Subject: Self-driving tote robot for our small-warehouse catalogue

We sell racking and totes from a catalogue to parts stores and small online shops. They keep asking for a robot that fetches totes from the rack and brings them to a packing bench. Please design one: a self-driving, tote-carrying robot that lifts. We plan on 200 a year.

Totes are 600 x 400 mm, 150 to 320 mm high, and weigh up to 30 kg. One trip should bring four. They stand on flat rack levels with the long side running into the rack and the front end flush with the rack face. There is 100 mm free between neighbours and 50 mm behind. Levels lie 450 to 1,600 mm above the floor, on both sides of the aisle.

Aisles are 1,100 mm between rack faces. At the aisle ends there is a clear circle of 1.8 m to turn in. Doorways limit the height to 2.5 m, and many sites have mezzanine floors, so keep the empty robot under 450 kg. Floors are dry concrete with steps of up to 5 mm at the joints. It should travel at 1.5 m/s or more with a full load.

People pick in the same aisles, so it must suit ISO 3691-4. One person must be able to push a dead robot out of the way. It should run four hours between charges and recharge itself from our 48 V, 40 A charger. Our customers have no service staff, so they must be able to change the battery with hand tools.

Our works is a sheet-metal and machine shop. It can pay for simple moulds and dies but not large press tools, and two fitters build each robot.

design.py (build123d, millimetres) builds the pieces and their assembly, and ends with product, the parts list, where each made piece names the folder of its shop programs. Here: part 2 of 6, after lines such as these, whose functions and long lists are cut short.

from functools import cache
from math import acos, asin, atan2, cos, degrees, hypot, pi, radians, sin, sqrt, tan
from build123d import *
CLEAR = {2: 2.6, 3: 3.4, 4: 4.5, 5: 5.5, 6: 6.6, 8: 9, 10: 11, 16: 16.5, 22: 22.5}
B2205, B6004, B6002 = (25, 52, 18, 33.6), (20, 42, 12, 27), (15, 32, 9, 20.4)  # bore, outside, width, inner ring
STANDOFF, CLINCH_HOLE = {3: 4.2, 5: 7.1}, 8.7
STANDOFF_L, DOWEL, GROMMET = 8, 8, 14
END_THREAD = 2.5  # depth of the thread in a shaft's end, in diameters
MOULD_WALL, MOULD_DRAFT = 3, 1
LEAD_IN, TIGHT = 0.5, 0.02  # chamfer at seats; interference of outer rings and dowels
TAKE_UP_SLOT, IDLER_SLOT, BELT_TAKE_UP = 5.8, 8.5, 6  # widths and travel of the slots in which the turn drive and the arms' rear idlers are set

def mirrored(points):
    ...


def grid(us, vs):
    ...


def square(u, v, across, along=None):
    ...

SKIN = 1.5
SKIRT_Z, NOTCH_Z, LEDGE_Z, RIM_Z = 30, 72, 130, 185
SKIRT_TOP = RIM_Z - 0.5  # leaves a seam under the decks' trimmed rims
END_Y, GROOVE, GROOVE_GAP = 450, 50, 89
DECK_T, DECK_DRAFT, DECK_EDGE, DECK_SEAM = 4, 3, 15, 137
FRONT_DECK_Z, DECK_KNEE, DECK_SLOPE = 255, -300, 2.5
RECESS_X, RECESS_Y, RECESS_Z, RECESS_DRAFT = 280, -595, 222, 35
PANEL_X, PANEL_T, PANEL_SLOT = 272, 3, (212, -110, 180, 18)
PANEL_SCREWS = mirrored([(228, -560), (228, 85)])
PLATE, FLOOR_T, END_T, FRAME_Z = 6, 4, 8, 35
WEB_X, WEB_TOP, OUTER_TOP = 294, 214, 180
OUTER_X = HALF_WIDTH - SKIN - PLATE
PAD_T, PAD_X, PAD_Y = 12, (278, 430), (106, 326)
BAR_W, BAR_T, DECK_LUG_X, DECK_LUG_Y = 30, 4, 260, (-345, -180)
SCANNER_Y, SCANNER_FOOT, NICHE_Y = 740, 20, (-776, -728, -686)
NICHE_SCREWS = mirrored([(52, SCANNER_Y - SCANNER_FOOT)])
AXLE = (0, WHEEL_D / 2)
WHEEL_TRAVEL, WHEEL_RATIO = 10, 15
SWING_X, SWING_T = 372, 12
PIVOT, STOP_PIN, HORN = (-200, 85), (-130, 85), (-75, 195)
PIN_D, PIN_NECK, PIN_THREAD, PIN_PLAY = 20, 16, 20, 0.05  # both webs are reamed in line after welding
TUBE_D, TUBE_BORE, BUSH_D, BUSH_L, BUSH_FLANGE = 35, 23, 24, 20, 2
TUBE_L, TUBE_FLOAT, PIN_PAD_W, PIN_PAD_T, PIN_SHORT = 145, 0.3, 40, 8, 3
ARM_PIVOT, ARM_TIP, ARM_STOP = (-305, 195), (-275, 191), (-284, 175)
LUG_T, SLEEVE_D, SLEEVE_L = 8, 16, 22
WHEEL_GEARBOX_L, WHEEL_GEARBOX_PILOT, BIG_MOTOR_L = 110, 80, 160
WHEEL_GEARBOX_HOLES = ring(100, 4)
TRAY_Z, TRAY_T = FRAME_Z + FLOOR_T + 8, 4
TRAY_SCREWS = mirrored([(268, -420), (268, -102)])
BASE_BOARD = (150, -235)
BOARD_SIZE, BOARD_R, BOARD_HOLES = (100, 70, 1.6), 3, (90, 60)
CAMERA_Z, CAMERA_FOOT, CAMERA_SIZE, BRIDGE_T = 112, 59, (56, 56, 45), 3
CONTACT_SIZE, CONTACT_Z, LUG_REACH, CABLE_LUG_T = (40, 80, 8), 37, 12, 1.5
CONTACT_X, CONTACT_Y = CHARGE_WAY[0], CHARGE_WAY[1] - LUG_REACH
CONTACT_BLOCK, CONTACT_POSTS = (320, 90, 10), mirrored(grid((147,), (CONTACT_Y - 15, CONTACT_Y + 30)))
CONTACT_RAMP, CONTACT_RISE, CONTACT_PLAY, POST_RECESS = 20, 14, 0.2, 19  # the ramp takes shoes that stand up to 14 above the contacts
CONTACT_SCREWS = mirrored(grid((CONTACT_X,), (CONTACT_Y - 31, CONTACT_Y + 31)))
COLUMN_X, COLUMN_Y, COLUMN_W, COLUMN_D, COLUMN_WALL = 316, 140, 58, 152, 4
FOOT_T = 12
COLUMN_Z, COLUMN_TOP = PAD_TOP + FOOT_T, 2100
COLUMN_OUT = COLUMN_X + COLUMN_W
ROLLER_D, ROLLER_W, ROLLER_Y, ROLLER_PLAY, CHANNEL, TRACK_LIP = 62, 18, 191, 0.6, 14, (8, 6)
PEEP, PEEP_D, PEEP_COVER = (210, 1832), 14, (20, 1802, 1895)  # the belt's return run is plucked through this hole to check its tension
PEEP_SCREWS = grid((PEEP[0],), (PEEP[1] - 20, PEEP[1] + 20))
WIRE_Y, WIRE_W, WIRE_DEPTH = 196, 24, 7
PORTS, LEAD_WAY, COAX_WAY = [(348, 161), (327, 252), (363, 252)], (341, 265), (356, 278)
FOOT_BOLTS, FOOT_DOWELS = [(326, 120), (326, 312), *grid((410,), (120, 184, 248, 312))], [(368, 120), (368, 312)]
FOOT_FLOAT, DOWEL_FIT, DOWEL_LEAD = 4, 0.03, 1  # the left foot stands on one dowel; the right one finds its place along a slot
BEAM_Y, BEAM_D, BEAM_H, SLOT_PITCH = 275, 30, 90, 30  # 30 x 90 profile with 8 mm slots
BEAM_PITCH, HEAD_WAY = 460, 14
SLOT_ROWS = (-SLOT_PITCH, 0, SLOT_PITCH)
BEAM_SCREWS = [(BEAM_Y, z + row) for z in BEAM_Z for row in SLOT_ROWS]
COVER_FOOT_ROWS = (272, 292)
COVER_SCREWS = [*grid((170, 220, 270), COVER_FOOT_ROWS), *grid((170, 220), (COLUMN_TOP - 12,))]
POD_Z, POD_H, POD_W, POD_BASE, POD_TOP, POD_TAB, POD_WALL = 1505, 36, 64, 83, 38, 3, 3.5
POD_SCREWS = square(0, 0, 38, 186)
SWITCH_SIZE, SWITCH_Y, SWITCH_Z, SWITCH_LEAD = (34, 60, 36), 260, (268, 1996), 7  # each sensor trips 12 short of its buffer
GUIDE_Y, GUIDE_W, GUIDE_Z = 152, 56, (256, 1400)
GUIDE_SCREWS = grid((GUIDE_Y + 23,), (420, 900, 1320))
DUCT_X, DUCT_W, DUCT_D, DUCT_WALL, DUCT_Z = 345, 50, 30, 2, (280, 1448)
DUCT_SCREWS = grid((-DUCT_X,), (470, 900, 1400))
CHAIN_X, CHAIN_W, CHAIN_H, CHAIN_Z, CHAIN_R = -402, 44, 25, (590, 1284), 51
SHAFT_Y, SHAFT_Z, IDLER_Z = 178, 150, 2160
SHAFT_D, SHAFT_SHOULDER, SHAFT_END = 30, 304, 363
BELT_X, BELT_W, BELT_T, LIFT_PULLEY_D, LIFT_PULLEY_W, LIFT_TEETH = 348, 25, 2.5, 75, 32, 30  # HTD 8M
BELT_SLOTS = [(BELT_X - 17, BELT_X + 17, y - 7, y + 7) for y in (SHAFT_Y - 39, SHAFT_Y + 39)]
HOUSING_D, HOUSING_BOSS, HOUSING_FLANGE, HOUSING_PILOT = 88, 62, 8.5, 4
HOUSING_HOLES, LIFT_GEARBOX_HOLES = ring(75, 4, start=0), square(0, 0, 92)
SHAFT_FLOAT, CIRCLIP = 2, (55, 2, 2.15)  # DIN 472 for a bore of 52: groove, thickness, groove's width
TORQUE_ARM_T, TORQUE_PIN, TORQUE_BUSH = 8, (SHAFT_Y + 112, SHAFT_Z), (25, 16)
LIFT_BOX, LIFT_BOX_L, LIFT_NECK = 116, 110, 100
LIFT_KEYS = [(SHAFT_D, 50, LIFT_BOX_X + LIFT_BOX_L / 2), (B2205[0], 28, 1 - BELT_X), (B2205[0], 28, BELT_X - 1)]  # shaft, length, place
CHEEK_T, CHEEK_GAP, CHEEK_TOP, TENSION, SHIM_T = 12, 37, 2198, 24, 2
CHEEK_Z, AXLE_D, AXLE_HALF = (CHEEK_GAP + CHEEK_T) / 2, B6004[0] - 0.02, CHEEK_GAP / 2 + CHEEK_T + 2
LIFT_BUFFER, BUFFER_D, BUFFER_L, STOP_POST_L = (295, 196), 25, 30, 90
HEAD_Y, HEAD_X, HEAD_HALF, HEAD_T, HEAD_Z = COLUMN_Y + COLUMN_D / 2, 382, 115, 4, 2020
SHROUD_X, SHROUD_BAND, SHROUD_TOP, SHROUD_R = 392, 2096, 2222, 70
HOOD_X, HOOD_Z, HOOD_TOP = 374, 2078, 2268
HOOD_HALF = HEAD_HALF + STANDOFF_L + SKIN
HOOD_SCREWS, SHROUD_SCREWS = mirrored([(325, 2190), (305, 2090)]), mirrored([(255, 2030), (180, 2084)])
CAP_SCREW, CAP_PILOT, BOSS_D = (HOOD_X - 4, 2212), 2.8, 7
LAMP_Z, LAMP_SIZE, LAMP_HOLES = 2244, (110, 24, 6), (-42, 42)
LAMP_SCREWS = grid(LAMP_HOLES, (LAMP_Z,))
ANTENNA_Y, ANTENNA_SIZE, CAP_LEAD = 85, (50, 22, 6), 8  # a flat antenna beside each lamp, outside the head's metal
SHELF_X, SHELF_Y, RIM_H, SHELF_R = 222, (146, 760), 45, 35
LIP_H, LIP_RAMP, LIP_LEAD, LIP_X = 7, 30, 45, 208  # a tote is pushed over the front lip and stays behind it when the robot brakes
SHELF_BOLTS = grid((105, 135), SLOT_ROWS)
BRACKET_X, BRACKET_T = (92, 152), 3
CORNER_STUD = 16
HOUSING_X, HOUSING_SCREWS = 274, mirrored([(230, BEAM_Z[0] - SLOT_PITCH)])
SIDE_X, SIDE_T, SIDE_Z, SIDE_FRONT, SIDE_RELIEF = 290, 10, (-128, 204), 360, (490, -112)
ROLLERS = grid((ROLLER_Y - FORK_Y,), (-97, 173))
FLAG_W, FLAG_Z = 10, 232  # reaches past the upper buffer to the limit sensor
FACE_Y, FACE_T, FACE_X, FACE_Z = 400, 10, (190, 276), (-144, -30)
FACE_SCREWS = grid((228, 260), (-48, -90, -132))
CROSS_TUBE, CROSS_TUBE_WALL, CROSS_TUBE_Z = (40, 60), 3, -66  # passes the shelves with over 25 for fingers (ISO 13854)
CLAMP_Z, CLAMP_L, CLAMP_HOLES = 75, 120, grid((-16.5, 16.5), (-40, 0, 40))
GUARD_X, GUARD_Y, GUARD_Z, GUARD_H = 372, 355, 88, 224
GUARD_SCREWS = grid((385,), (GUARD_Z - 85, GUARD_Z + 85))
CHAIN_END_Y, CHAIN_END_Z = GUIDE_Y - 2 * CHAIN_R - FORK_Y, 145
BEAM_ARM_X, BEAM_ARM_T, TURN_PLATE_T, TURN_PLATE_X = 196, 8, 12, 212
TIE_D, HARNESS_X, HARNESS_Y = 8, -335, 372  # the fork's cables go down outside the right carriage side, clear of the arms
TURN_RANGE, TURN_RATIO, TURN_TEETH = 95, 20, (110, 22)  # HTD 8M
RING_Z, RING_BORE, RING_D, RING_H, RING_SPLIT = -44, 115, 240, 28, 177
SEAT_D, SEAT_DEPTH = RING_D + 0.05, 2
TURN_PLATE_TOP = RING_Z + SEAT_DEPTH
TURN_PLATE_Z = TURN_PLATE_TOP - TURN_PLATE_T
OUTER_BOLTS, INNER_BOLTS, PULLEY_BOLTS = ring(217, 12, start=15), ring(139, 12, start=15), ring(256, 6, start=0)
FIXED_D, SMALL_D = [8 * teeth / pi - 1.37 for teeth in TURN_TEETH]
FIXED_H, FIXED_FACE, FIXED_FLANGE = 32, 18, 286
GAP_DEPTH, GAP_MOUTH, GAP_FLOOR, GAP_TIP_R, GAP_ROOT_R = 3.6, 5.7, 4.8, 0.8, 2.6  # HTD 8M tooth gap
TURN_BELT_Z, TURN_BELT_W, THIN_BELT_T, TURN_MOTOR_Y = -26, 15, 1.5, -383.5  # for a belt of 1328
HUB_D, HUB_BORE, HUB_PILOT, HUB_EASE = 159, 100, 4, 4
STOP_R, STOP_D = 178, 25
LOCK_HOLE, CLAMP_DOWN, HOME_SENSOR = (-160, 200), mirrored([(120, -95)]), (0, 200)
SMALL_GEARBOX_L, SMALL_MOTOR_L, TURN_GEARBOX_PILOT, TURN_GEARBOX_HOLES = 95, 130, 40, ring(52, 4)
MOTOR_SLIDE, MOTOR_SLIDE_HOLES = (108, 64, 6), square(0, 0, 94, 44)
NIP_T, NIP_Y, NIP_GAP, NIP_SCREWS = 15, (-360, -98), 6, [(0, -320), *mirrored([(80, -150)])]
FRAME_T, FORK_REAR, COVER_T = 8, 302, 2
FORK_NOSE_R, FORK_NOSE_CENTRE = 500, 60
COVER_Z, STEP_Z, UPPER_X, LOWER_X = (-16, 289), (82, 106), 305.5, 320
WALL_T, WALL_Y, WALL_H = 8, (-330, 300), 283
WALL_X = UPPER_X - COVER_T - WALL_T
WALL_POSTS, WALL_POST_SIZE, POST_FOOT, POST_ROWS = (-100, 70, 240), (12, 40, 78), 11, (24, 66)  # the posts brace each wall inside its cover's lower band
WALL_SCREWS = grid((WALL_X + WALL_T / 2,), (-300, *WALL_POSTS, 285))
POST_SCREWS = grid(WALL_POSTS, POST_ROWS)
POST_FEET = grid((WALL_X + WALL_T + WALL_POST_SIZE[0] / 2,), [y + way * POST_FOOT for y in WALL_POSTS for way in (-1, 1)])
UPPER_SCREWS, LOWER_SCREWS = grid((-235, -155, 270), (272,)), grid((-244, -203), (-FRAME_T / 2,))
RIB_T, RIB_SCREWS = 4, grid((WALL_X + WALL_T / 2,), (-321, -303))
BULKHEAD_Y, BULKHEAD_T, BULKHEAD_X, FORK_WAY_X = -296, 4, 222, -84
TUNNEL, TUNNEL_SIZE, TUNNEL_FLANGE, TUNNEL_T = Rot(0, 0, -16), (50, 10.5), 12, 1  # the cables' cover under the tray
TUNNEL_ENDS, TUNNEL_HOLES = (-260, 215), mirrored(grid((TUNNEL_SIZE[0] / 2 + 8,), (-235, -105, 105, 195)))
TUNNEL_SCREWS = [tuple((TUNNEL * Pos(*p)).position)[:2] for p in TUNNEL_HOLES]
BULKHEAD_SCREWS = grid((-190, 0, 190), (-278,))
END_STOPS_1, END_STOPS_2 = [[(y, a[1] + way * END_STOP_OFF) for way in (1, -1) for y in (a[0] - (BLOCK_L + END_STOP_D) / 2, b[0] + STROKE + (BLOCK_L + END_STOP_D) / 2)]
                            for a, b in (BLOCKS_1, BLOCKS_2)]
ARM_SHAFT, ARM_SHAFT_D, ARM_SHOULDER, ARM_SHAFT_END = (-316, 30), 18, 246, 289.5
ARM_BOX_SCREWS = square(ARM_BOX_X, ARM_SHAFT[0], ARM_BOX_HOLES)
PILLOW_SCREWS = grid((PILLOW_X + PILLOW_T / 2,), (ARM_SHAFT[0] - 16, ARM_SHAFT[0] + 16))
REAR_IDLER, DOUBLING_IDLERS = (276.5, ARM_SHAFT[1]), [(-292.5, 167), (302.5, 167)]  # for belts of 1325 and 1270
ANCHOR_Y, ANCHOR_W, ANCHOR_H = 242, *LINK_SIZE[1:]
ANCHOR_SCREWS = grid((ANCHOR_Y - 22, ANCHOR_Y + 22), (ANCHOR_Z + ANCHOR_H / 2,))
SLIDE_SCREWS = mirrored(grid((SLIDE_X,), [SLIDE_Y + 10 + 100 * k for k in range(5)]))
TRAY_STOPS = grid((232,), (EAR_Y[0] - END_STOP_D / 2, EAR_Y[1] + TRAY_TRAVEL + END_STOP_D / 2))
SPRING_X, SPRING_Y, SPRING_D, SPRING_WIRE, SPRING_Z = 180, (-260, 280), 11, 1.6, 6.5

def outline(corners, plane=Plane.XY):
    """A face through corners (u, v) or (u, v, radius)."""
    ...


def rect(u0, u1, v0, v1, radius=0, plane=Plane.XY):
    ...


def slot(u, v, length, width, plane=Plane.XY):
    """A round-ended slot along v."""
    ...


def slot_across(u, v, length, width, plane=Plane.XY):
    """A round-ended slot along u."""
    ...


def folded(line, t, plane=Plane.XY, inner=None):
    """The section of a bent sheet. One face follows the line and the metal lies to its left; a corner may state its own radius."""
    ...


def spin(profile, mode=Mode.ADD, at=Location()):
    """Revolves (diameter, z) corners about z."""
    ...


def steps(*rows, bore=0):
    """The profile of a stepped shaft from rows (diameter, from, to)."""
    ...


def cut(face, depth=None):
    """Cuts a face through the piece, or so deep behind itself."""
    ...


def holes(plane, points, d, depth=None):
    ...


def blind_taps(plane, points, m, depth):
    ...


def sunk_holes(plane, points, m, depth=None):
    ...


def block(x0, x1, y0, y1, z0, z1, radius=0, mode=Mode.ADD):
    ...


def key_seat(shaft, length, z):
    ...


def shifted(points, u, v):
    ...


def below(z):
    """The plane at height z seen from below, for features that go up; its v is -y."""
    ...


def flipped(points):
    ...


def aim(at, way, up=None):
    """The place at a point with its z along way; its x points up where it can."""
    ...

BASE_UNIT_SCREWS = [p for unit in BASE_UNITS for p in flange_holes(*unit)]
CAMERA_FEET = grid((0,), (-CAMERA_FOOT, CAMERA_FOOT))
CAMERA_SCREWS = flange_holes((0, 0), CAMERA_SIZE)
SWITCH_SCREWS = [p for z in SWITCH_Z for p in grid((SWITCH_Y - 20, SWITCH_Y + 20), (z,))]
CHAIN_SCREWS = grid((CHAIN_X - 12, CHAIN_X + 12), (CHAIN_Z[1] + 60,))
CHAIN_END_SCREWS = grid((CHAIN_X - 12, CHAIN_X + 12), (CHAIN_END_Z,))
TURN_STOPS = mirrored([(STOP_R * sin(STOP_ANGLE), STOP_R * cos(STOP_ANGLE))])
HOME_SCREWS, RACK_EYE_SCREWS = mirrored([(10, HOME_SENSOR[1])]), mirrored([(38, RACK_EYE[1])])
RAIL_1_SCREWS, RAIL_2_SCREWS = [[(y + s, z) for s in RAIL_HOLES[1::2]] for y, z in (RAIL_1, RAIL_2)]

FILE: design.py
def make_lift_housing():
    with BuildPart() as housing:
        foot, back, row = RECESS_Z + PANEL_T, BEAM_Y - BEAM_D / 2, HOUSING_SCREWS[0][1]
        extrude(folded([(72, foot), (146, foot), (back, 308), (back, row + 11)], SKIN, Plane.YZ), HOUSING_X, both=True)
        cut(rect(-195, 195, row - 8, row + 20, 4, Plane.XZ))
        holes(Plane.XY, PANEL_SCREWS[1::2], CLEAR[5])
        holes(Plane.XZ, HOUSING_SCREWS, CLEAR[5])
    return housing.part


def make_scanner_niche():
    with BuildPart() as niche:
        half, (front, mouth, back), height = GROOVE_GAP - 1, NICHE_Y, SKIRT_TOP - LEDGE_Z
        block(-half, half, front, back, 0, MOULD_WALL, 5)
        extrude(folded([(half - 2, mouth), (half - 2, back - 2, 8), (2 - half, back - 2, 8), (2 - half, mouth)], 4), height, taper=MOULD_DRAFT)
        fillet(niche.faces().filter_by(Axis.Z).filter_by_position(Axis.Z, 1, MOULD_WALL)[0].inner_wires()[0].edges(), 1)
        cut(outline([(-8, 15, 7), (8, 15, 7), (10, height + 1), (-10, height + 1)], Plane.XZ))  # scanner lead
        holes(Plane.XY, flipped(NICHE_SCREWS), CLEAR[5])
    return niche.part


def contact_ramp():
    """Where the ramp leaves the contacts' plane, and where it ends."""
    foot = CONTACT_Y + CONTACT_BLOCK[1] / 2
    return foot, foot + CONTACT_RISE / tan(radians(CONTACT_RAMP))


def contact_plan():
    width, length, t = CONTACT_BLOCK
    return rect(-width / 2, width / 2, CONTACT_Y - length / 2, contact_ramp()[1], 8)


def contact_pocket(x, y, inset=0):
    across, along = [size / 2 + CONTACT_PLAY - inset for size in CONTACT_SIZE[:2]]
    return rect(x - across, x + across, y - along, y + along, 6)


def lug_room(x, y):
    """Each cable lug is screwed straight onto the copper."""
    return slot(x, y + LUG_REACH / 3, 32, 20)


def make_contact_block():
    """Insulating plate under the tail. The contacts lie flush in its underside, and its ramp presses the dock's shoes down onto them."""
    with BuildPart() as holder:
        sole, (foot, end) = -CONTACT_SIZE[2], contact_ramp()
        extrude(Pos(0, 0, sole) * contact_plan(), CONTACT_BLOCK[2] - sole)
        cut(outline([(foot, sole), (end, sole + CONTACT_RISE), (end, sole)], Plane.YZ))
        for x, y in mirrored([(CONTACT_X, CONTACT_Y)]):
            cut(contact_pocket(x, y), -sole)
            cut(lug_room(x, y))
        holes(Plane.XY, CONTACT_POSTS, POST_RECESS, -sole)
        holes(Plane.XY, CONTACT_SCREWS, CLEAR[5])
        holes(Plane.XY, CONTACT_POSTS, CLEAR[6])
    return holder.part


def make_charging_contact():
    """Faces the floor; the dock's sprung shoes bear on it."""
    with BuildPart() as contact:
        width, length, t = CONTACT_SIZE
        extrude(rect(-width / 2, width / 2, -length / 2, length / 2, 6), t)
        sunk_holes(Plane.XY.offset(t), shifted(CONTACT_SCREWS[:2], -CONTACT_X, -CONTACT_Y), 5)
        holes(Plane.XY, [(0, 0)], 6)
    return contact.part


def make_electronics_plate():
    with BuildPart() as plate:
        extrude(rect(-280, 280, -432, -90, 8), TRAY_T)
        for side, y in grid((1, -1), DECK_LUG_Y):  # it is lowered past the deck lugs
            cut(rect(side * (DECK_LUG_X - 2), side * WEB_X, y - BAR_W / 2 - 3, y + BAR_W / 2 + 3, 3))
        holes(Plane.XY, TRAY_SCREWS, CLEAR[4])
        holes(Plane.XY, BASE_UNIT_SCREWS, 4)
        holes(Plane.XY, square(*BASE_BOARD, *BOARD_HOLES), STANDOFF[3])
    return plate.part


def make_camera_bridge():
    with BuildPart() as bridge:
        top, leg, toe = CAMERA_Z - FRAME_Z - FLOOR_T - BRIDGE_T, CAMERA_FOOT - 15, CAMERA_FOOT + 10
        extrude(folded([(-toe, 0), (-leg, 0), (-leg, top), (leg, top), (leg, 0), (toe, 0)], BRIDGE_T, Plane.YZ), 35, both=True)
        holes(Plane.XY, [(0, 0)], 42)
        holes(Plane.XY, CAMERA_FEET, CLEAR[4])
        holes(Plane.XY, CAMERA_SCREWS, 3)
    return bridge.part


def make_io_board():
    with BuildPart() as board:
        width, depth, t = BOARD_SIZE
        extrude(rect(-width / 2, width / 2, -depth / 2, depth / 2, BOARD_R), t)
        holes(Plane.XY, square(0, 0, *BOARD_HOLES), 3.2)
    return board.part


# Wheel suspension
def make_swing_plate():
    with BuildPart() as plate:
        extrude(outline([(PIVOT[0] - 32, 55, 28), (-60, 44, 60), (60, 44, 25), (60, 158, 25), (-35, 158, 20), (HORN[0] + 12, HORN[1] + 18, 14),
                         (HORN[0] - 22, HORN[1] + 14, 12), (-115, 130, 30), (PIVOT[0] - 32, 113, 26)], Plane.YZ), SWING_T)
        holes(Plane.YZ, [PIVOT], TUBE_D + 0.3)
        holes(Plane.YZ, [STOP_PIN], round(PIN_D + 2 * WHEEL_TRAVEL * (1 - STOP_PIN[0] / PIVOT[0]), 1))
        holes(Plane.YZ, [AXLE], WHEEL_GEARBOX_PILOT + 0.3)
        holes(Plane.YZ, shifted(WHEEL_GEARBOX_HOLES, *AXLE), CLEAR[6])
        holes(Plane.YZ, [HORN], 10)
    return plate.part


def make_pivot_tube():
    with BuildPart() as tube:
        spin(steps((TUBE_D, 0, TUBE_L), bore=TUBE_BORE))
        for plane in (Plane.XY.offset(TUBE_L), below(0)):
            holes(plane, [(0, 0)], BUSH_D, BUSH_L)
    return tube.part


def pin_profile():
    """The neck, which the inner web locates, lies below z = 0."""
    length, d, neck = OUTER_X - WEB_X - PIN_SHORT, PIN_D - PIN_PLAY, PIN_NECK - PIN_PLAY
    return [(0, 1 - PLATE), (neck - 1, 1 - PLATE), (neck, 1.5 - PLATE), (neck, 0), (d - 1, 0), (d, LEAD_IN), (d, length - 1), (d - 2, length), (0, length)]


def make_pivot_pin():
    with BuildPart() as pin:
        spin(pin_profile())
        blind_taps(below(1 - PLATE), [(0, 0)], 8, PIN_THREAD)
    return pin.part


def make_adjusting_arm():
    with BuildPart() as arm:
        rest = ARM_STOP[1] + 4
        extrude(outline([(ARM_PIVOT[0] - 14, rest, 10), (ARM_TIP[0] + 12, rest, 6), (ARM_TIP[0] + 12, ARM_TIP[1] + 13, 10), (ARM_PIVOT[0] - 14, ARM_PIVOT[1] + 14, 12)], Plane.YZ), SWING_T)
        holes(Plane.YZ, [ARM_PIVOT], 8)
        holes(Plane.YZ, [ARM_TIP], 10)
    return arm.part


# Lift drive
def shaft_seats(bearing, shoulder, end):
    """The ground seats at a shaft's end as (diameter, from, to): k5 for the bearing, a sliding fit for the pulley."""
    step = shoulder + bearing[2] - LEAD_IN
    return [(bearing[0] + TIGHT / 2, shoulder, step), (bearing[0] - TIGHT, step, end - LEAD_IN)]


def keyed_shaft(d, bearing, shoulder, end, keys, m):
    with BuildPart() as shaft:
        half = [(d, shoulder), *steps(*shaft_seats(bearing, shoulder, end))[1:-1], (bearing[0] - 2 * LEAD_IN, end), (0, end)]
        spin(half + flipped(half)[::-1])
        for key in keys:
            key_seat(*key)
        for plane in (Plane.XY.offset(end), below(-end)):
            blind_taps(plane, [(0, 0)], m, END_THREAD * m)
    return shaft.part


def make_lift_shaft():
    return keyed_shaft(SHAFT_D, B2205, SHAFT_SHOULDER, SHAFT_END, LIFT_KEYS, 8)


def housing_profile():
    """The bearing housing's outside and its H7 bore, from the pilot's end; z = 0 on the web."""
    floor, seat = SHAFT_SHOULDER + B2205[2] + SHAFT_FLOAT - WEB_X - PLATE, B2205[1] + TIGHT
    outside = [(HOUSING_BOSS - 1, -HOUSING_PILOT), (HOUSING_BOSS, LEAD_IN - HOUSING_PILOT), (HOUSING_BOSS, 0), (HOUSING_D, 0), (HOUSING_D, HOUSING_FLANGE), (HOUSING_BOSS, HOUSING_FLANGE), (HOUSING_BOSS, floor + 3)]
    return outside, [(seat + 2 * LEAD_IN, -HOUSING_PILOT), (seat, LEAD_IN - HOUSING_PILOT), (seat, floor), (45, floor), (45, floor + 3)]


def circlip_groove():
    """Diameter, from, to. On the right a circlip and two shim rings locate the shaft; on the left the bearing floats in their room."""
    end = SHAFT_SHOULDER - SHAFT_FLOAT - WEB_X - PLATE
    return CIRCLIP[0], end - CIRCLIP[2], end


def make_bearing_housing():
    with BuildPart() as housing:
        outside, bore = housing_profile()
        spin(outside + bore[::-1])
        spin(steps(circlip_groove()), Mode.SUBTRACT)
        holes(Plane.XY, HOUSING_HOLES, CLEAR[5])
    return housing.part


def make_torque_arm():
    """The lift gearbox rides on its shaft; this arm and its rubber bush only keep it from turning."""
    with BuildPart() as arm:
        half, reach, eye = LIFT_BOX / 2, TORQUE_PIN[0] - SHAFT_Y, TORQUE_BUSH[0] / 2 + 9
        extrude(outline([(-half, -half, 8), (half, -half, 8), (reach + eye, -eye + 4, 14), (reach + eye, eye - 4, 14), (half, half, 8), (-half, half, 8)]), TORQUE_ARM_T)
        holes(Plane.XY, [(0, 0)], SHAFT_D + 16)
        holes(Plane.XY, [(reach, 0)], TORQUE_BUSH[0] - TIGHT)
        sunk_holes(Plane.XY.offset(TORQUE_ARM_T), LIFT_GEARBOX_HOLES, 8)
    return arm.part


def make_idler_axle():
    with BuildPart() as axle:
        end = [(AXLE_D, AXLE_HALF - 1), (AXLE_D - 2, AXLE_HALF), (0, AXLE_HALF)]
        spin(end + flipped(end)[::-1])
        holes(Plane.YZ, grid((0,), (-CHEEK_Z, CHEEK_Z)), 6)
    return axle.part


def make_idler_cheek():
    with BuildPart() as cheek:
        foot, half = COLUMN_TOP + HEAD_T - IDLER_Z, B6004[0] / 2 + 0.15
        extrude(outline([(-32, foot), (32, foot), (28, CHEEK_TOP - IDLER_Z, 6), (-28, CHEEK_TOP - IDLER_Z, 6)], Plane.YZ), CHEEK_T / 2, both=True)
        cut(outline([(-half, -half - 6, half), (half, -half - 6, half), (half, TENSION, 2), (-half, TENSION, 2)], Plane.YZ))
        cut(rect(-15, 15, TENSION - 11, TENSION, 3, Plane.YZ))  # room for the lock nut's spanner
        holes(Plane.XY.offset(CHEEK_TOP - IDLER_Z), [(0, 0)], CLEAR[6], 20)
    return cheek.part


def make_stop_post():
    with BuildPart() as post:
        spin(steps((BUFFER_D, 0, STOP_POST_L)))
        blind_taps(below(0), [(0, 0)], 6, 15)
    return post.part


# Mast and head
def column_section():
    """The extrusion: belt groove in front, roller channel inside, wire channel outside, a void for the belt's return, three screw ports."""
    x0, x1, y0, y1, wall = COLUMN_X, COLUMN_OUT, COLUMN_Y, COLUMN_Y + COLUMN_D, COLUMN_WALL
    track, wires, web = [ROLLER_Y + way * (ROLLER_D + ROLLER_PLAY) / 2 for way in (-1, 1)], (WIRE_Y - WIRE_W / 2, WIRE_Y + WIRE_W / 2), PORTS[1][1]
    lips = [[(x0, y + way * TRACK_LIP[1], 1), (x0 - TRACK_LIP[0], y + way * TRACK_LIP[1], 1), (x0 - TRACK_LIP[0], y, 1), (x0 + CHANNEL, y, 0.5)][::way] for y, way in zip(track, (-1, 1))]
    with BuildSketch() as section:
        add(outline([(x0, y0, 2), (BELT_X - 22, y0, 1), (BELT_X - 22, y0 + 10, 1), (BELT_X + 22, y0 + 10, 1), (BELT_X + 22, y0, 1), (x1, y0, 2),
                     (x1, wires[0], 1), (x1 - WIRE_DEPTH, wires[0], 1), (x1 - WIRE_DEPTH, wires[1], 1), (x1, wires[1], 1), (x1, y1, 2), (x0, y1, 2),
                     *lips[1], *lips[0]]))
        px, py = PORTS[0]
        add(outline([(x0 + CHANNEL + 3, y0 + 10 + wall, 2), (px - 8, y0 + 10 + wall, 2), (px - 8, py + 8, 7), (px + 8, py + 8, 7), (px + 8, y0 + 10 + wall, 2), (x1 - wall, y0 + 10 + wall, 2),
                     (x1 - wall, wires[0] - 3, 1), (x1 - WIRE_DEPTH - 3, wires[0] - 3, 2), (x1 - WIRE_DEPTH - 3, wires[1] + 3, 2), (x1 - wall, wires[1] + 3, 1), (x1 - wall, web - 8, 2),
                     (PORTS[2][0] - 8, web - 8, 4), (PORTS[2][0] - 8, web - 2, 1), (PORTS[1][0] + 8, web - 2, 1), (PORTS[1][0] + 8, web - 8, 4), (x0 + wall, web - 8, 2),
                     (x0 + wall, track[1] + 6, 2), (x0 + CHANNEL + 3, track[1] + 6, 2)]), mode=Mode.SUBTRACT)
        add(outline([(x0 + wall, web + 8, 2), (PORTS[1][0] + 8, web + 8, 4), (PORTS[1][0] + 8, web + 2, 1), (PORTS[2][0] - 8, web + 2, 1), (PORTS[2][0] - 8, web + 8, 4),
                     (x1 - wall, web + 8, 2), (x1 - wall, y1 - wall, 2), (x0 + wall, y1 - wall, 2)]), mode=Mode.SUBTRACT)
        with Locations(*PORTS):
            Circle(6.8 / 2, mode=Mode.SUBTRACT)
    return section.face()


def column(right):
    with BuildPart() as mast:
        extrude(Pos(0, 0, COLUMN_Z) * column_section(), COLUMN_TOP - COLUMN_Z)
        holes(Plane.XY.offset(COLUMN_TOP), PORTS, 8, 24)
        holes(below(COLUMN_Z), flipped(PORTS), 8, 24)
        holes(Plane.YZ, BEAM_SCREWS, CLEAR[8])
        holes(Plane.YZ.offset(COLUMN_OUT), BEAM_SCREWS, HEAD_WAY, COLUMN_WALL + 1)  # the screws' heads pass the outer wall and bear on the inner one
        holes(Plane.YZ.offset(COLUMN_OUT), COVER_SCREWS + shifted(POD_SCREWS, WIRE_Y, POD_Z) + GUIDE_SCREWS * right, 4, 5)
        holes(Plane.YZ.offset(COLUMN_X + CHANNEL + 4), [PEEP], PEEP_D, 5)
        holes(Plane.YZ.offset(COLUMN_X + CHANNEL + 4), PEEP_SCREWS, 2, 5)
        if right:
            mirror(about=Plane.YZ, mode=Mode.REPLACE)
            holes(Plane.YZ.offset(-COLUMN_X), SWITCH_SCREWS, 4, 5)
            holes(Plane.YZ.offset(-COLUMN_X), grid((LEAD_WAY[1] + 2,), SWITCH_Z), SWITCH_LEAD, 5)
            holes(Plane.XZ.offset(COLUMN_WALL + 1 - COLUMN_Y - COLUMN_D), DUCT_SCREWS, 4, 6)
    return mast.part


def make_left_column():
    return column(False)


def make_right_column():
    return column(True)


def column_cover(right):
    with BuildPart() as cover:
        extrude(rect(COLUMN_Y + 5, COLUMN_Y + COLUMN_D - 3, FRONT_DECK_Z + 3, COLUMN_TOP - 2, 2, Plane.YZ), SKIN)
        holes(Plane.YZ, BEAM_SCREWS, HEAD_WAY + 1)
        holes(Plane.YZ, [(WIRE_Y, POD_Z)], 18)
        holes(Plane.YZ, COVER_SCREWS + shifted(POD_SCREWS, WIRE_Y, POD_Z) + GUIDE_SCREWS * right, CLEAR[5])  # wide for M4, since they span the whole column
    return cover.part


def make_left_column_cover():
    return column_cover(False)


def make_right_column_cover():
    return column_cover(True)


def make_peep_cover():
    """Lies on the roller channel's floor, at x = 0; its screws are flush, so that the rollers pass 2 above it."""
    with BuildPart() as cover:
        width, low, high = PEEP_COVER
        extrude(rect(-width / 2, width / 2, low, high, 2, Plane.YZ), -SKIN)
        sunk_holes(Plane((-SKIN, 0, 0), x_dir=(0, -1, 0), z_dir=(-1, 0, 0)), shifted(PEEP_SCREWS, -PEEP[0], 0), 2)
    return cover.part


def dowel_slot():
    return slot_across(*FOOT_DOWELS[1], DOWEL + DOWEL_FIT + FOOT_FLOAT, DOWEL + DOWEL_FIT)


def make_foot_plate():
    with BuildPart() as foot:
        extrude(rect(COLUMN_X - TRACK_LIP[0], PAD_X[1], *PAD_Y, 6), FOOT_T)
        for opening in BELT_SLOTS:
            cut(rect(*opening, 5))
        holes(Plane.XY, PORTS, CLEAR[8])
        holes(Plane.XY, [LEAD_WAY, COAX_WAY], GROMMET)
        for x, y in FOOT_BOLTS:
            cut(slot_across(x, y, CLEAR[10] + FOOT_FLOAT, CLEAR[10]))
        hole = DOWEL + DOWEL_FIT
        spin([(0, 0), (hole + 2 * DOWEL_LEAD, 0), (hole, DOWEL_LEAD), (hole, FOOT_T), (0, FOOT_T)], Mode.SUBTRACT, Pos(*FOOT_DOWELS[0]))
        cut(dowel_slot())
        mouth = min(foot.faces().sort_by(Axis.Z)[-1].inner_wires(), key=lambda wire: (wire.center() - Vector(*FOOT_DOWELS[1], FOOT_T)).length)
        chamfer(mouth.edges(), DOWEL_LEAD)
    return foot.part


def beam_section():
    """30 x 90 slotted profile, about its middle."""
    half = BEAM_D / 2
    tee = [(4.1, half + 1), (4.1, half - 2.2), (8.2, half - 2.2), (8.2, half - 5), (4, half - 9), (-4, half - 9), (-8.2, half - 5), (-8.2, half - 2.2), (-4.1, half - 2.2), (-4.1, half + 1)]
    with BuildSketch() as section:
        RectangleRounded(BEAM_D, BEAM_H, 2)
        for row, turn in [*grid(SLOT_ROWS, (90, -90)), (SLOT_PITCH, 0), (-SLOT_PITCH, 180)]:
            add(Pos(0, row) * Rot(0, 0, turn) * outline(tee), mode=Mode.SUBTRACT)
        with Locations(*grid((0,), SLOT_ROWS)):
            Circle(6.8 / 2, mode=Mode.SUBTRACT)
        for row in (-SLOT_PITCH / 2, SLOT_PITCH / 2):
            add(outline([(x, row + y, 0.8) for x, y in ((3.5, -8.5), (9, -3.5), (12.5, -3.5), (12.5, 3.5), (9, 3.5), (3.5, 8.5), (-3.5, 8.5), (-9, 3.5), (-12.5, 3.5), (-12.5, -3.5), (-9, -3.5), (-3.5, -8.5))]), mode=Mode.SUBTRACT)
    return section.face()


def make_beam():
    with BuildPart() as beam:
        extrude(Plane.YZ * beam_section(), COLUMN_X, both=True)
        for plane in (Plane.YZ.offset(COLUMN_X), Plane.YZ.offset(24 - COLUMN_X)):
            holes(plane, grid((0,), SLOT_ROWS), 8, 24)
        holes(Plane.XZ, mirrored(SHELF_BOLTS), CLEAR[6])
    return beam.part


def pod_body(wall=0.0):
    """The pod's hump as a solid; with wall, the room inside it."""
    with BuildPart() as body:
        base, top, height = POD_BASE - 1.6 * wall, POD_TOP - 0.1 * wall, POD_H - DECK_T * bool(wall)
        extrude(outline([(-base, 0), (base, 0), (top, height, 10 - wall), (-top, height, 10 - wall)], Plane.XZ), POD_W, both=True)
        extrude(rect(-2 * base, 2 * base, wall - POD_W / 2, POD_W / 2 - wall), POD_H, taper=2 * MOULD_DRAFT, mode=Mode.INTERSECT)
        fillet([edge for edge in body.edges() if edge.center().Z > 1 and abs(edge.center().Y) > 1], POD_WALL + 1.5 - wall)
    return body.part


def make_stop_pod():
    with BuildPart() as pod:
        block(-POD_BASE - 19, POD_BASE + 19, -POD_W / 2 - 0.5, POD_W / 2 + 0.5, 0, POD_TAB, 4)
        add(pod_body())
        add(pod_body(POD_WALL), mode=Mode.SUBTRACT)
        holes(Plane.XY, [(0, 0)], CLEAR[22])
        holes(Plane.XY, [p[::-1] for p in POD_SCREWS], CLEAR[4])
    return pod.part


def make_chain_guide():
    with BuildPart() as guide:
        wall, out = -COLUMN_OUT - SKIN, -COLUMN_OUT - SKIN - GUIDE_W
        extrude(folded([(out, GUIDE_Y + 15), (out, GUIDE_Y), (wall, GUIDE_Y), (wall, GUIDE_Y + 34)], 2, Plane.XY.offset(GUIDE_Z[0])), GUIDE_Z[1] - GUIDE_Z[0])
        holes(Plane.YZ, GUIDE_SCREWS, CLEAR[4])
        cut(rect(GUIDE_Y + 10, GUIDE_Y + 40, GUIDE_Z[0] - 5, COVER_FOOT_ROWS[1] + 8, 3, Plane.YZ))  # clears the column cover's screws
        holes(Plane.XZ, CHAIN_SCREWS, CLEAR[4])
    return guide.part


def make_cable_duct():
    with BuildPart() as duct:
        block(-DUCT_W / 2, DUCT_W / 2, 0, DUCT_D, *DUCT_Z)
        cut(rect(DUCT_WALL - DUCT_W / 2, DUCT_W / 2 - DUCT_WALL, DUCT_WALL, DUCT_D - DUCT_WALL))
        holes(Plane.XZ, shifted(DUCT_SCREWS, DUCT_X, 0), CLEAR[4])
        holes(Plane.XZ.offset(3 - DUCT_D), shifted(DUCT_SCREWS, DUCT_X, 0), 9, 4)
    return duct.part


def make_head_beam():
    with BuildPart() as beam:
        top = COLUMN_TOP + HEAD_T
        extrude(folded([(HEAD_HALF, HEAD_Z), (HEAD_HALF, top), (-HEAD_HALF, top), (-HEAD_HALF, HEAD_Z)], HEAD_T, Plane.YZ), HEAD_X, both=True)
        for side in (1, -1):
            cut(outline([(side * x, z) for x, z in ((HEAD_X - 55, HEAD_Z), (HEAD_X, HEAD_Z + 45), (HEAD_X + 5, HEAD_Z + 45), (HEAD_X + 5, HEAD_Z))], Plane.XZ))
            for x0, x1, y0, y1 in BELT_SLOTS:
                cut(rect(side * x0, side * x1, y0 - HEAD_Y, y1 - HEAD_Y, 5))
        holes(Plane.XY, mirrored(shifted(PORTS, 0, -HEAD_Y)), CLEAR[8])
        holes(Plane.XY, mirrored(shifted([LEAD_WAY, COAX_WAY], 0, -HEAD_Y)), GROMMET)
        holes(Plane.XZ, SHROUD_SCREWS, 4)
    return beam.part

def make_head_shroud():
    with BuildPart() as shroud:
        front, reach = -HEAD_HALF - SKIN, SHROUD_X - 5
        extrude(folded([(-reach, front), (SHROUD_X, front), (SHROUD_X, -front)], SKIN, Plane.XY.offset(HEAD_Z)), SHROUD_TOP - HEAD_Z)
        face = [(-reach, SHROUD_TOP), (-reach, HEAD_Z, SHROUD_R), (reach, HEAD_Z, SHROUD_R), (reach, SHROUD_BAND), (SHROUD_X + 5, SHROUD_BAND), (SHROUD_X + 5, SHROUD_TOP)]
        extrude(outline(face, Plane.XZ), 200, both=True, mode=Mode.INTERSECT)
        holes(Plane.XZ, HOOD_SCREWS, STANDOFF[5])
        holes(Plane.XZ, SHROUD_SCREWS, CLEAR[5])
        holes(Plane.XZ, mirrored([CAP_SCREW]), CLEAR[4])
    return shroud.part


def make_head_hood():
    with BuildPart() as hood:
        extrude(folded([(HOOD_HALF, HOOD_Z), (HOOD_HALF, HOOD_TOP, 15), (-HOOD_HALF, HOOD_TOP, 15), (-HOOD_HALF, HOOD_Z)], SKIN, Plane.YZ), HOOD_X, both=True)
        extrude(outline([(-HOOD_X, HOOD_Z, 22), (HOOD_X, HOOD_Z, 22), (HOOD_X, HOOD_TOP + 5), (-HOOD_X, HOOD_TOP + 5)], Plane.XZ), 200, both=True, mode=Mode.INTERSECT)
        holes(Plane.XZ, HOOD_SCREWS, CLEAR[5])
    return hood.part


def make_head_cap():
    with BuildPart() as cap:
        half, top, ledge, (back, z) = HOOD_HALF - SKIN - 0.5, HOOD_TOP - SKIN - 0.5, SHROUD_TOP + 0.5, CAP_SCREW
        side = [(HEAD_HALF, z - BOSS_D / 2 - 1), (HEAD_HALF, ledge), (half, ledge), (half, top, 13)]
        extrude(outline(side + [(-y, *rest) for y, *rest in side[::-1]], Plane.YZ.offset(back)), MOULD_WALL)
        extrude(rect(0.5 - HEAD_HALF, HEAD_HALF - 0.5, ledge - MOULD_WALL, ledge, 0, Plane.YZ.offset(back + MOULD_WALL)), SHROUD_X - SKIN - 0.5 - back - MOULD_WALL, taper=MOULD_DRAFT)
        for way in (1, -1):  # screw bosses
            end = aim((back, way * HEAD_HALF, z), (0, way, 0))
            spin(steps((BOSS_D, -12, 0)), at=end)
            holes(Plane(end), [(0, 0)], CAP_PILOT, 10)
        holes(Plane.YZ, LAMP_SCREWS, CLEAR[3])
        holes(Plane.YZ, grid((0, ANTENNA_Y), (LAMP_Z,)), CAP_LEAD)
    return cap.part


# Shelves
def make_shelf():
    with BuildPart() as shelf:
        y0, y1, r = *SHELF_Y, SHELF_R
        start, crest = y0 + 3, y0 - LIP_H / tan(radians(LIP_RAMP))
        extrude(outline([(4 - SHELF_X, start), (SHELF_X - 4, start), (SHELF_X - 4, y1 - 4, r - 4), (4 - SHELF_X, y1 - 4, r - 4)]), SKIN)
        extrude(folded([(crest - LIP_H / tan(radians(LIP_LEAD)), 0), (crest, LIP_H), (y0, 0), (start + 5, 0)], SKIN, Plane.YZ), LIP_X, both=True)
        rim = [(SHELF_X - 10, 0), (SHELF_X, 0), (SHELF_X, RIM_H)]  # the rims' hems are left off
        side = extrude(folded(rim, SKIN, Plane.XZ.offset(-start)), start - y1 + r)
        mirror(side, about=Plane.YZ)
        extrude(folded(shifted(rim, y1 - SHELF_X, 0), SKIN, Plane.YZ), SHELF_X - r, both=True)
        cut(outline([(start, RIM_H - 10), (start + 10, RIM_H), (start, RIM_H)], Plane.YZ))
        holes(Plane.XY, mirrored([(SHELF_X - r + CORNER_STUD, y1 - r + CORNER_STUD)]), 3)
    return shelf.part


def make_shelf_corner():
    with BuildPart() as corner:
        r = SHELF_R
        wall = folded([(r, 0.2), (r, r, r - 2), (0.2, r)], 3.8)
        extrude(wall, RIM_H, taper=MOULD_DRAFT / 2 + 0.1)
        extrude(wall, -MOULD_WALL, taper=MOULD_DRAFT)
        extrude(outline([(r - 2, 2), (r - 2, r - 2, r - 5), (2, r - 2), (2, 16), (16, 2)]), -MOULD_WALL, taper=MOULD_DRAFT)  # the foot lies under the sheet, clear of the tote
        holes(Plane.XY, [(CORNER_STUD, CORNER_STUD)], CLEAR[3])
    return corner.part


def make_left_bracket():
    with BuildPart() as bracket:
        back, half = BEAM_Y + BEAM_D / 2, BEAM_H / 2
        extrude(folded([(BRACKET_X[0], back), (BRACKET_X[1], back), (BRACKET_X[1], 640)], BRACKET_T, Plane.XY.offset(3 - half)), BEAM_H - 3)
        cut(outline([(back + 20, 3 - half), (440, half - 13, 30), (640, half - 13), (640, -half), (back + 20, -half)], Plane.YZ))
        holes(Plane.XZ, SHELF_BOLTS, CLINCH_HOLE)
    return bracket.part


def make_right_bracket():
    return mirror(make_left_bracket(), Plane.YZ)


# Carriage and cantilever
def make_carriage_side():
    with BuildPart() as side:
        rear, (knee, raised) = ROLLERS[0][0] + 32, SIDE_RELIEF
        foot = [(FACE_Y, raised), (knee, raised, 8), (knee + raised - SIDE_Z[0], SIDE_Z[0], 8)]  # clears the deck while the buffers give
        flag = [(rear, FLAG_Z, 3), (rear - FLAG_W, FLAG_Z, 3), (rear - FLAG_W, SIDE_Z[1], 2)]
        extrude(outline([(SIDE_FRONT, FACE_Z[1], 8), (FACE_Y, FACE_Z[1]), *foot, (rear, SIDE_Z[0], 3), *flag, (SIDE_FRONT, SIDE_Z[1], 8)], Plane.YZ), SIDE_T)
        cut(rect(505, 550, -45, 120, 15, Plane.YZ))
        holes(Plane.YZ, ROLLERS, 16.2)
        holes(Plane.YZ, GUARD_SCREWS, 5)
    return side.part


def make_cross_tube():
    with BuildPart() as tube:
        y, z, wall = CROSS_TUBE[0] / 2, CROSS_TUBE[1] / 2, CROSS_TUBE_WALL
        extrude(rect(-y, y, -z, z, wall + 1, Plane.YZ), SIDE_X, both=True)
        cut(rect(wall - y, y - wall, wall - z, z - wall, 1, Plane.YZ))
        holes(below(-z), [(0, 0)], 6, 4)  # vent
    return tube.part


def make_face_plate():
    with BuildPart() as plate:
        x0, x1 = FACE_X
        extrude(outline([(x0, FACE_Z[0], 5), (x1, FACE_Z[0], 5), (x1, SIDE_RELIEF[1]), (SIDE_X, SIDE_RELIEF[1]), (SIDE_X, FACE_Z[1]), (x0, FACE_Z[1], 5)], Plane.XZ), FACE_T / 2, both=True)
        holes(Plane.XZ, FACE_SCREWS, 8)
    return plate.part


def make_belt_lug():
    with BuildPart() as lug:
        extrude(outline([(SIDE_X + SIDE_T, -CLAMP_L / 2 - 20), (COLUMN_OUT - 1, -CLAMP_L / 2, 5), (COLUMN_OUT - 1, CLAMP_L / 2, 5), (SIDE_X + SIDE_T, CLAMP_L / 2 + 20)], Plane.XZ), LUG_T / 2, both=True)
        holes(Plane.XZ, shifted(CLAMP_HOLES, BELT_X, 0), CLEAR[4])
    return lug.part


def make_chain_arm():
    with BuildPart() as arm:
        extrude(outline([(-SIDE_X - SIDE_T, CHAIN_END_Z - 30), (CHAIN_X - 24, CHAIN_END_Z - 15, 4), (CHAIN_X - 24, CHAIN_END_Z + 15, 4), (-SIDE_X - SIDE_T, CHAIN_END_Z + 30)], Plane.XZ), -PLATE)
        holes(Plane.XZ, CHAIN_END_SCREWS, 4)
        holes(Plane.XZ, grid((HARNESS_X - 12, HARNESS_X + 12), (CHAIN_END_Z - 12,)), TIE_D)
    return arm.part


def make_carriage_guard():
    with BuildPart() as guard:
        inside = SIDE_X - SKIN
        extrude(folded([(inside, 398), (inside, GUARD_Y), (GUARD_X, GUARD_Y)], SKIN), GUARD_H / 2, both=True)
        holes(Plane.YZ, shifted(GUARD_SCREWS, 0, -GUARD_Z), CLEAR[5])
    return guard.part


def make_flange_plate():
    with BuildPart() as plate:
        extrude(rect(*FACE_X, *FACE_Z, 5, Plane.XZ), FACE_T / 2, both=True)
        holes(Plane.XZ, FACE_SCREWS, CLEAR[8])
    return plate.part


def make_cantilever_arm():
    with BuildPart() as arm:
        top, root = TURN_PLATE_Z, FACE_Y - FACE_T
        extrude(outline([(-50, top), (-50, top - 14), (150, top - 20, 200), (255, -98, 80), (358, -102, 24), (368, FACE_Z[0] + 4), (root, FACE_Z[0] + 4), (root, top)], Plane.YZ), BEAM_ARM_T)
        holes(Plane.YZ, grid((265, 295), (-88,)), TIE_D)
    return arm.part


def make_turn_plate():
    with BuildPart() as plate:
        x, root = TURN_PLATE_X, FACE_Y - FACE_T
        extrude(outline([(x, root), (-x, root), (-x, -62, 20), (-90, -155, 90), (90, -155, 90), (x, -62, 20)]), TURN_PLATE_T)
        cut(rect(-165, 165, 232, 350, 25))
        holes(Plane.XY, [(0, 0)], RING_SPLIT + 9)
        holes(Plane.XY.offset(TURN_PLATE_T), [(0, 0)], SEAT_D, SEAT_DEPTH)  # the turn bearing's seat and pilot, milled after welding
        holes(Plane.XY, OUTER_BOLTS + TURN_STOPS, 8)
        holes(Plane.XY, PULLEY_BOLTS, 5)
        holes(Plane.XY, HOME_SCREWS, 3)
        holes(Plane.XY, mirrored([LOCK_HOLE]) + CLAMP_DOWN, CLEAR[8])  # for the transport pin, and to hold the weldment on the mill
    return plate.part


# Fork turn
def fixed_pulley_profile():
    bore, step = RING_D + 0.1, FIXED_H - FIXED_FACE
    return [(bore + 2 * LEAD_IN, 0), (FIXED_FLANGE, 0), (FIXED_FLANGE, step), (FIXED_D, step), (FIXED_D, FIXED_H), (bore, FIXED_H), (bore, LEAD_IN)]


def fixed_pulley_teeth():
    """The toothed rim: each gap opens outward from a round root, between rounded tips."""
    tip, root = sqrt(FIXED_D**2 - GAP_MOUTH**2) / 2, FIXED_D / 2 - GAP_DEPTH
    gap = [(tip, -GAP_MOUTH / 2, GAP_TIP_R), (root, -GAP_FLOOR / 2, GAP_ROOT_R), (root, GAP_FLOOR / 2, GAP_ROOT_R), (tip, GAP_MOUTH / 2, GAP_TIP_R)]
    return outline([(u * cos(a) - v * sin(a), u * sin(a) + v * cos(a), r) for a in (2 * pi * k / TURN_TEETH[0] for k in range(TURN_TEETH[0])) for u, v, r in gap])


def make_fixed_pulley():
    with BuildPart() as pulley:
        mouth, foot, flange, _, _, bore_top, bore_foot = fixed_pulley_profile()
        spin(steps((foot[0], 0, flange[1])))
        extrude(Pos(0, 0, flange[1]) * fixed_pulley_teeth(), FIXED_FACE)
        spin([(0, 0), mouth, bore_foot, bore_top, (0, FIXED_H)], Mode.SUBTRACT)
        sunk_holes(Plane.XY.offset(FIXED_H), PULLEY_BOLTS, 5)
    return pulley.part


def hub_profile():
    """The turn hub's outside from its lower pilot to its upper one."""
    pilot, top = RING_BORE - 0.1, -FRAME_T - RING_Z - RING_H
    return [(pilot - 1, -HUB_PILOT), (pilot, LEAD_IN - HUB_PILOT), (pilot, 0), (HUB_D, 0), (HUB_D, top), (pilot, top), (pilot, top + FRAME_T - LEAD_IN), (pilot - 1, top + FRAME_T)]


def make_turn_hub():
    with BuildPart() as hub:
        outside = hub_profile()
        foot, top = outside[0][1], outside[-1][1]
        spin([(HUB_BORE, foot), *outside, (HUB_BORE + 2 * HUB_EASE, top), (HUB_BORE, top - HUB_EASE)])  # eased where the cables leave it
        holes(Plane.XY, INNER_BOLTS, CLEAR[8])
    return hub.part


def make_turn_dog():
    with BuildPart() as dog:
        spin(steps((STOP_D, TURN_PLATE_TOP + 2, -FRAME_T)))
        blind_taps(Plane.XY.offset(-FRAME_T), [(0, 0)], 8, 20)
    return dog.part


def make_motor_slide():
    """Carries the turn drive; it is drawn forward in the underframe's slots to tension the belt."""
    with BuildPart() as plate:
        width, length, t = MOTOR_SLIDE
        extrude(rect(-width / 2, width / 2, -length / 2, length / 2, 5), t)
        holes(Plane.XY, [(0, 0)], TURN_GEARBOX_PILOT + 0.3)
        holes(Plane.XY, TURN_GEARBOX_HOLES, CLEAR[5])
        holes(Plane.XY, MOTOR_SLIDE_HOLES, 5)
    return plate.part


def make_nip_guard():
    """Fills the turn belt's loop, so that no finger gets between the belt and a pulley."""
    with BuildPart() as guard:
        lean = asin((FIXED_D - SMALL_D) / 2 / -TURN_MOTOR_Y)
        side = [((FIXED_D / 2 - NIP_GAP + y * sin(lean)) / cos(lean), y) for y in NIP_Y]
        extrude(outline(side + [(-x, y) for x, y in side[::-1]]), NIP_T)
        holes(Plane.XY, [(0, 0)], FIXED_D + NIP_GAP)
        holes(Plane.XY, [(0, TURN_MOTOR_Y)], SMALL_D + BELT_TAKE_UP + 2 * NIP_GAP)
        cut(outline([(36, -295, 15), (72, -170, 15), (-72, -170, 15), (-36, -295, 15)]))
        holes(Plane.XY, NIP_SCREWS, CLEAR[4])
    return guard.part


# Fork
def nose_y(x, radius):
    return FORK_NOSE_CENTRE - sqrt(radius**2 - x**2)


def nose_plan(half, rear, radius):
    """A face bounded by the fork's nose, two sides and a straight rear edge."""
    y = nose_y(half, radius)
    corners = [(-half, y, 0), (-half, rear, 0), (half, rear, 0), (half, y, 0)]
    face = Face(Wire([*[Edge.make_line(a, b) for a, b in zip(corners, corners[1:])], Edge.make_three_point_arc(corners[3], (0, FORK_NOSE_CENTRE - radius, 0), corners[0])]))
    return face if face.normal_at().Z > 0 else -face


def make_underframe():
    with BuildPart() as frame:
        extrude(nose_plan(LOWER_X - COVER_T, FORK_REAR - 2, FORK_NOSE_R - COVER_T - 0.5), -FRAME_T)
        cut(rect(-105, 105, 210, 275, 15))
        holes(Plane.XY, [(0, 0)], RING_BORE + 0.2)
        sunk_holes(Plane.XY, INNER_BOLTS, 8)
        holes(Plane.XY, [LOCK_HOLE, (0, STOP_R)], CLEAR[8])
        cut(rect(-28, 28, TURN_MOTOR_Y - 28, TURN_MOTOR_Y + 28, 8))
        for x, y in shifted(MOTOR_SLIDE_HOLES, 0, TURN_MOTOR_Y):
            cut(slot(x, y, TAKE_UP_SLOT + BELT_TAKE_UP, TAKE_UP_SLOT))
        holes(Plane.XY, RACK_EYE_SCREWS, CLEAR[3])
        holes(Plane.XY, ARM_BOX_SCREWS + mirrored(PILLOW_SCREWS), CLEAR[5])
        holes(Plane.XY, mirrored(WALL_SCREWS), CLEAR[4])
        holes(Plane.XY, mirrored(POST_FEET), CLEAR[6])
        holes(Plane.XY, BULKHEAD_SCREWS + NIP_SCREWS + mirrored(TRAY_STOPS), 4)
        holes(Plane.XY, SLIDE_SCREWS + TUNNEL_SCREWS + mirrored([(SPRING_X, SPRING_Y[1])]), 3)
        for side in (1, -1):
            blind_taps(Plane((side * (LOWER_X - COVER_T), 0, 0), x_dir=(0, 1, 0), z_dir=(side, 0, 0)), [(y, side * z) for y, z in LOWER_SCREWS], 4, 10)
    return frame.part


def make_cable_cover():
    with BuildPart() as cover:
        (width, height), (start, end), t = TUNNEL_SIZE, TUNNEL_ENDS, TUNNEL_T
        half = [(width / 2 + t + TUNNEL_FLANGE, 0), (width / 2, 0), (width / 2, height)]
        extrude(folded([(-x, z) for x, z in half] + half[::-1], t, Plane.XZ.offset(-start)), start - end)
        holes(Plane.XY, TUNNEL_HOLES, CLEAR[3])
    return cover.part


def idler_slot(y, z):
    cut(slot_across(y, z, IDLER_SLOT + BELT_TAKE_UP, IDLER_SLOT, Plane.YZ))


def make_fork_wall():
    with BuildPart() as wall:
        extrude(rect(*WALL_Y, 0, WALL_H, 2, Plane.YZ), WALL_T)
        half, (y, z) = WALL_POST_SIZE[1] / 2, ARM_SHAFT
        for y0, y1 in zip((-305, *WALL_POSTS), WALL_POSTS):  # windows between the posts
            cut(rect(y0 + half, y1 - half, 25, 92, 12, Plane.YZ))
            cut(rect(y0 + half, min(y1, ANCHOR_Y - half) - half, 150, 255, 12, Plane.YZ))
        cut(slot_across(y - 12, z, 48, 24, Plane.YZ))  # room for the arm shaft's screw and its driver
        holes(Plane.YZ, RAIL_1_SCREWS + END_STOPS_1 + UPPER_SCREWS, 4)
        holes(Plane.YZ, POST_SCREWS, 6)
        idler_slot(*REAR_IDLER)
        holes(Plane.YZ, ANCHOR_SCREWS, CLEAR[4])
        for face in (0, WALL_T):  # countersunk on both faces, so that one wall serves both sides
            sunk_holes(Plane((face, 0, 0), x_dir=(0, 1, 0), z_dir=(face - 1, 0, 0)), [(y, z if face else -z) for y, z in ANCHOR_SCREWS], 4)
        blind_taps(below(0), flipped(shifted(WALL_SCREWS, -WALL_X, 0)), 4, 11)
        blind_taps(Plane.XY.offset(WALL_H), shifted(RIB_SCREWS, -WALL_X, 0), 4, 10)
    return wall.part


def make_wall_post():
    """Stands on the underframe, with the wall at x = 0."""
    with BuildPart() as post:
        t, width, height = WALL_POST_SIZE
        block(0, t, -width / 2, width / 2, 0, height)
        sunk_holes(Plane.YZ.offset(t), grid((0,), POST_ROWS), 6)
        blind_taps(below(0), grid((t / 2,), (-POST_FOOT, POST_FOOT)), 6, 14)
    return post.part


def make_left_fork_cover():
    with BuildPart() as cover:
        radius, step = FORK_NOSE_R - COVER_T, Vector(UPPER_X - LOWER_X, 0, STEP_Z[1] - STEP_Z[0])
        extrude(folded([(LOWER_X, COVER_Z[0]), (LOWER_X, STEP_Z[0]), (UPPER_X, STEP_Z[1]), (UPPER_X, COVER_Z[1])], COVER_T, Plane.XZ), 400, both=True)
        upper, lower = [nose_y(x * radius / FORK_NOSE_R, radius) + 1 for x in (UPPER_X, LOWER_X)]
        extrude(outline([(upper, COVER_Z[0]), (FORK_REAR, COVER_Z[0], 3), (FORK_REAR, COVER_Z[1], 3), (upper, COVER_Z[1])], Plane.YZ), 400, mode=Mode.INTERSECT)
        on_step = Plane((LOWER_X, 0, STEP_Z[0]), x_dir=(0, 1, 0), z_dir=Vector(0, 1, 0).cross(step))
        cut(outline([(upper, step.length - 2), (lower, 2), (lower, -200), (upper, -200)], on_step))
        holes(Plane.YZ, UPPER_SCREWS + LOWER_SCREWS, CLEAR[4])
    return cover.part


def make_right_fork_cover():
    return mirror(make_left_fork_cover(), Plane.YZ)


def make_fork_nose():
    with BuildPart() as nose:
        upper, lower = [degrees(asin(x / FORK_NOSE_R)) for x in (UPPER_X, LOWER_X)]
        centre = Pos(0, FORK_NOSE_CENTRE)
        section = centre * Rot(0, 0, -lower) * rect(-FORK_NOSE_R, COVER_T - FORK_NOSE_R, *COVER_Z, 0, Plane.YZ)
        revolve(section, Axis.Z.located(centre), 2 * lower)
        step = FORK_NOSE_R * tan(radians(lower - upper))
        for side in (1, -1):  # the ends follow the side covers' step
            end = Plane(centre * Rot(0, 0, side * upper) * Plane.XZ.offset(FORK_NOSE_R).location)
            extrude(outline([(side * u, z) for u, z in ((step, STEP_Z[0]), (0, STEP_Z[1]), (0, COVER_Z[1]), (40, COVER_Z[1]), (40, STEP_Z[0]))], end), 20, both=True, mode=Mode.SUBTRACT)
    return nose.part


def make_nose_rib():
    with BuildPart() as rib:
        extrude(nose_plan(UPPER_X - COVER_T - 0.3, BULKHEAD_Y + BULKHEAD_T, FORK_NOSE_R - COVER_T - 0.1), RIB_T)
        holes(Plane.XY, mirrored(RIB_SCREWS), CLEAR[4])
    return rib.part
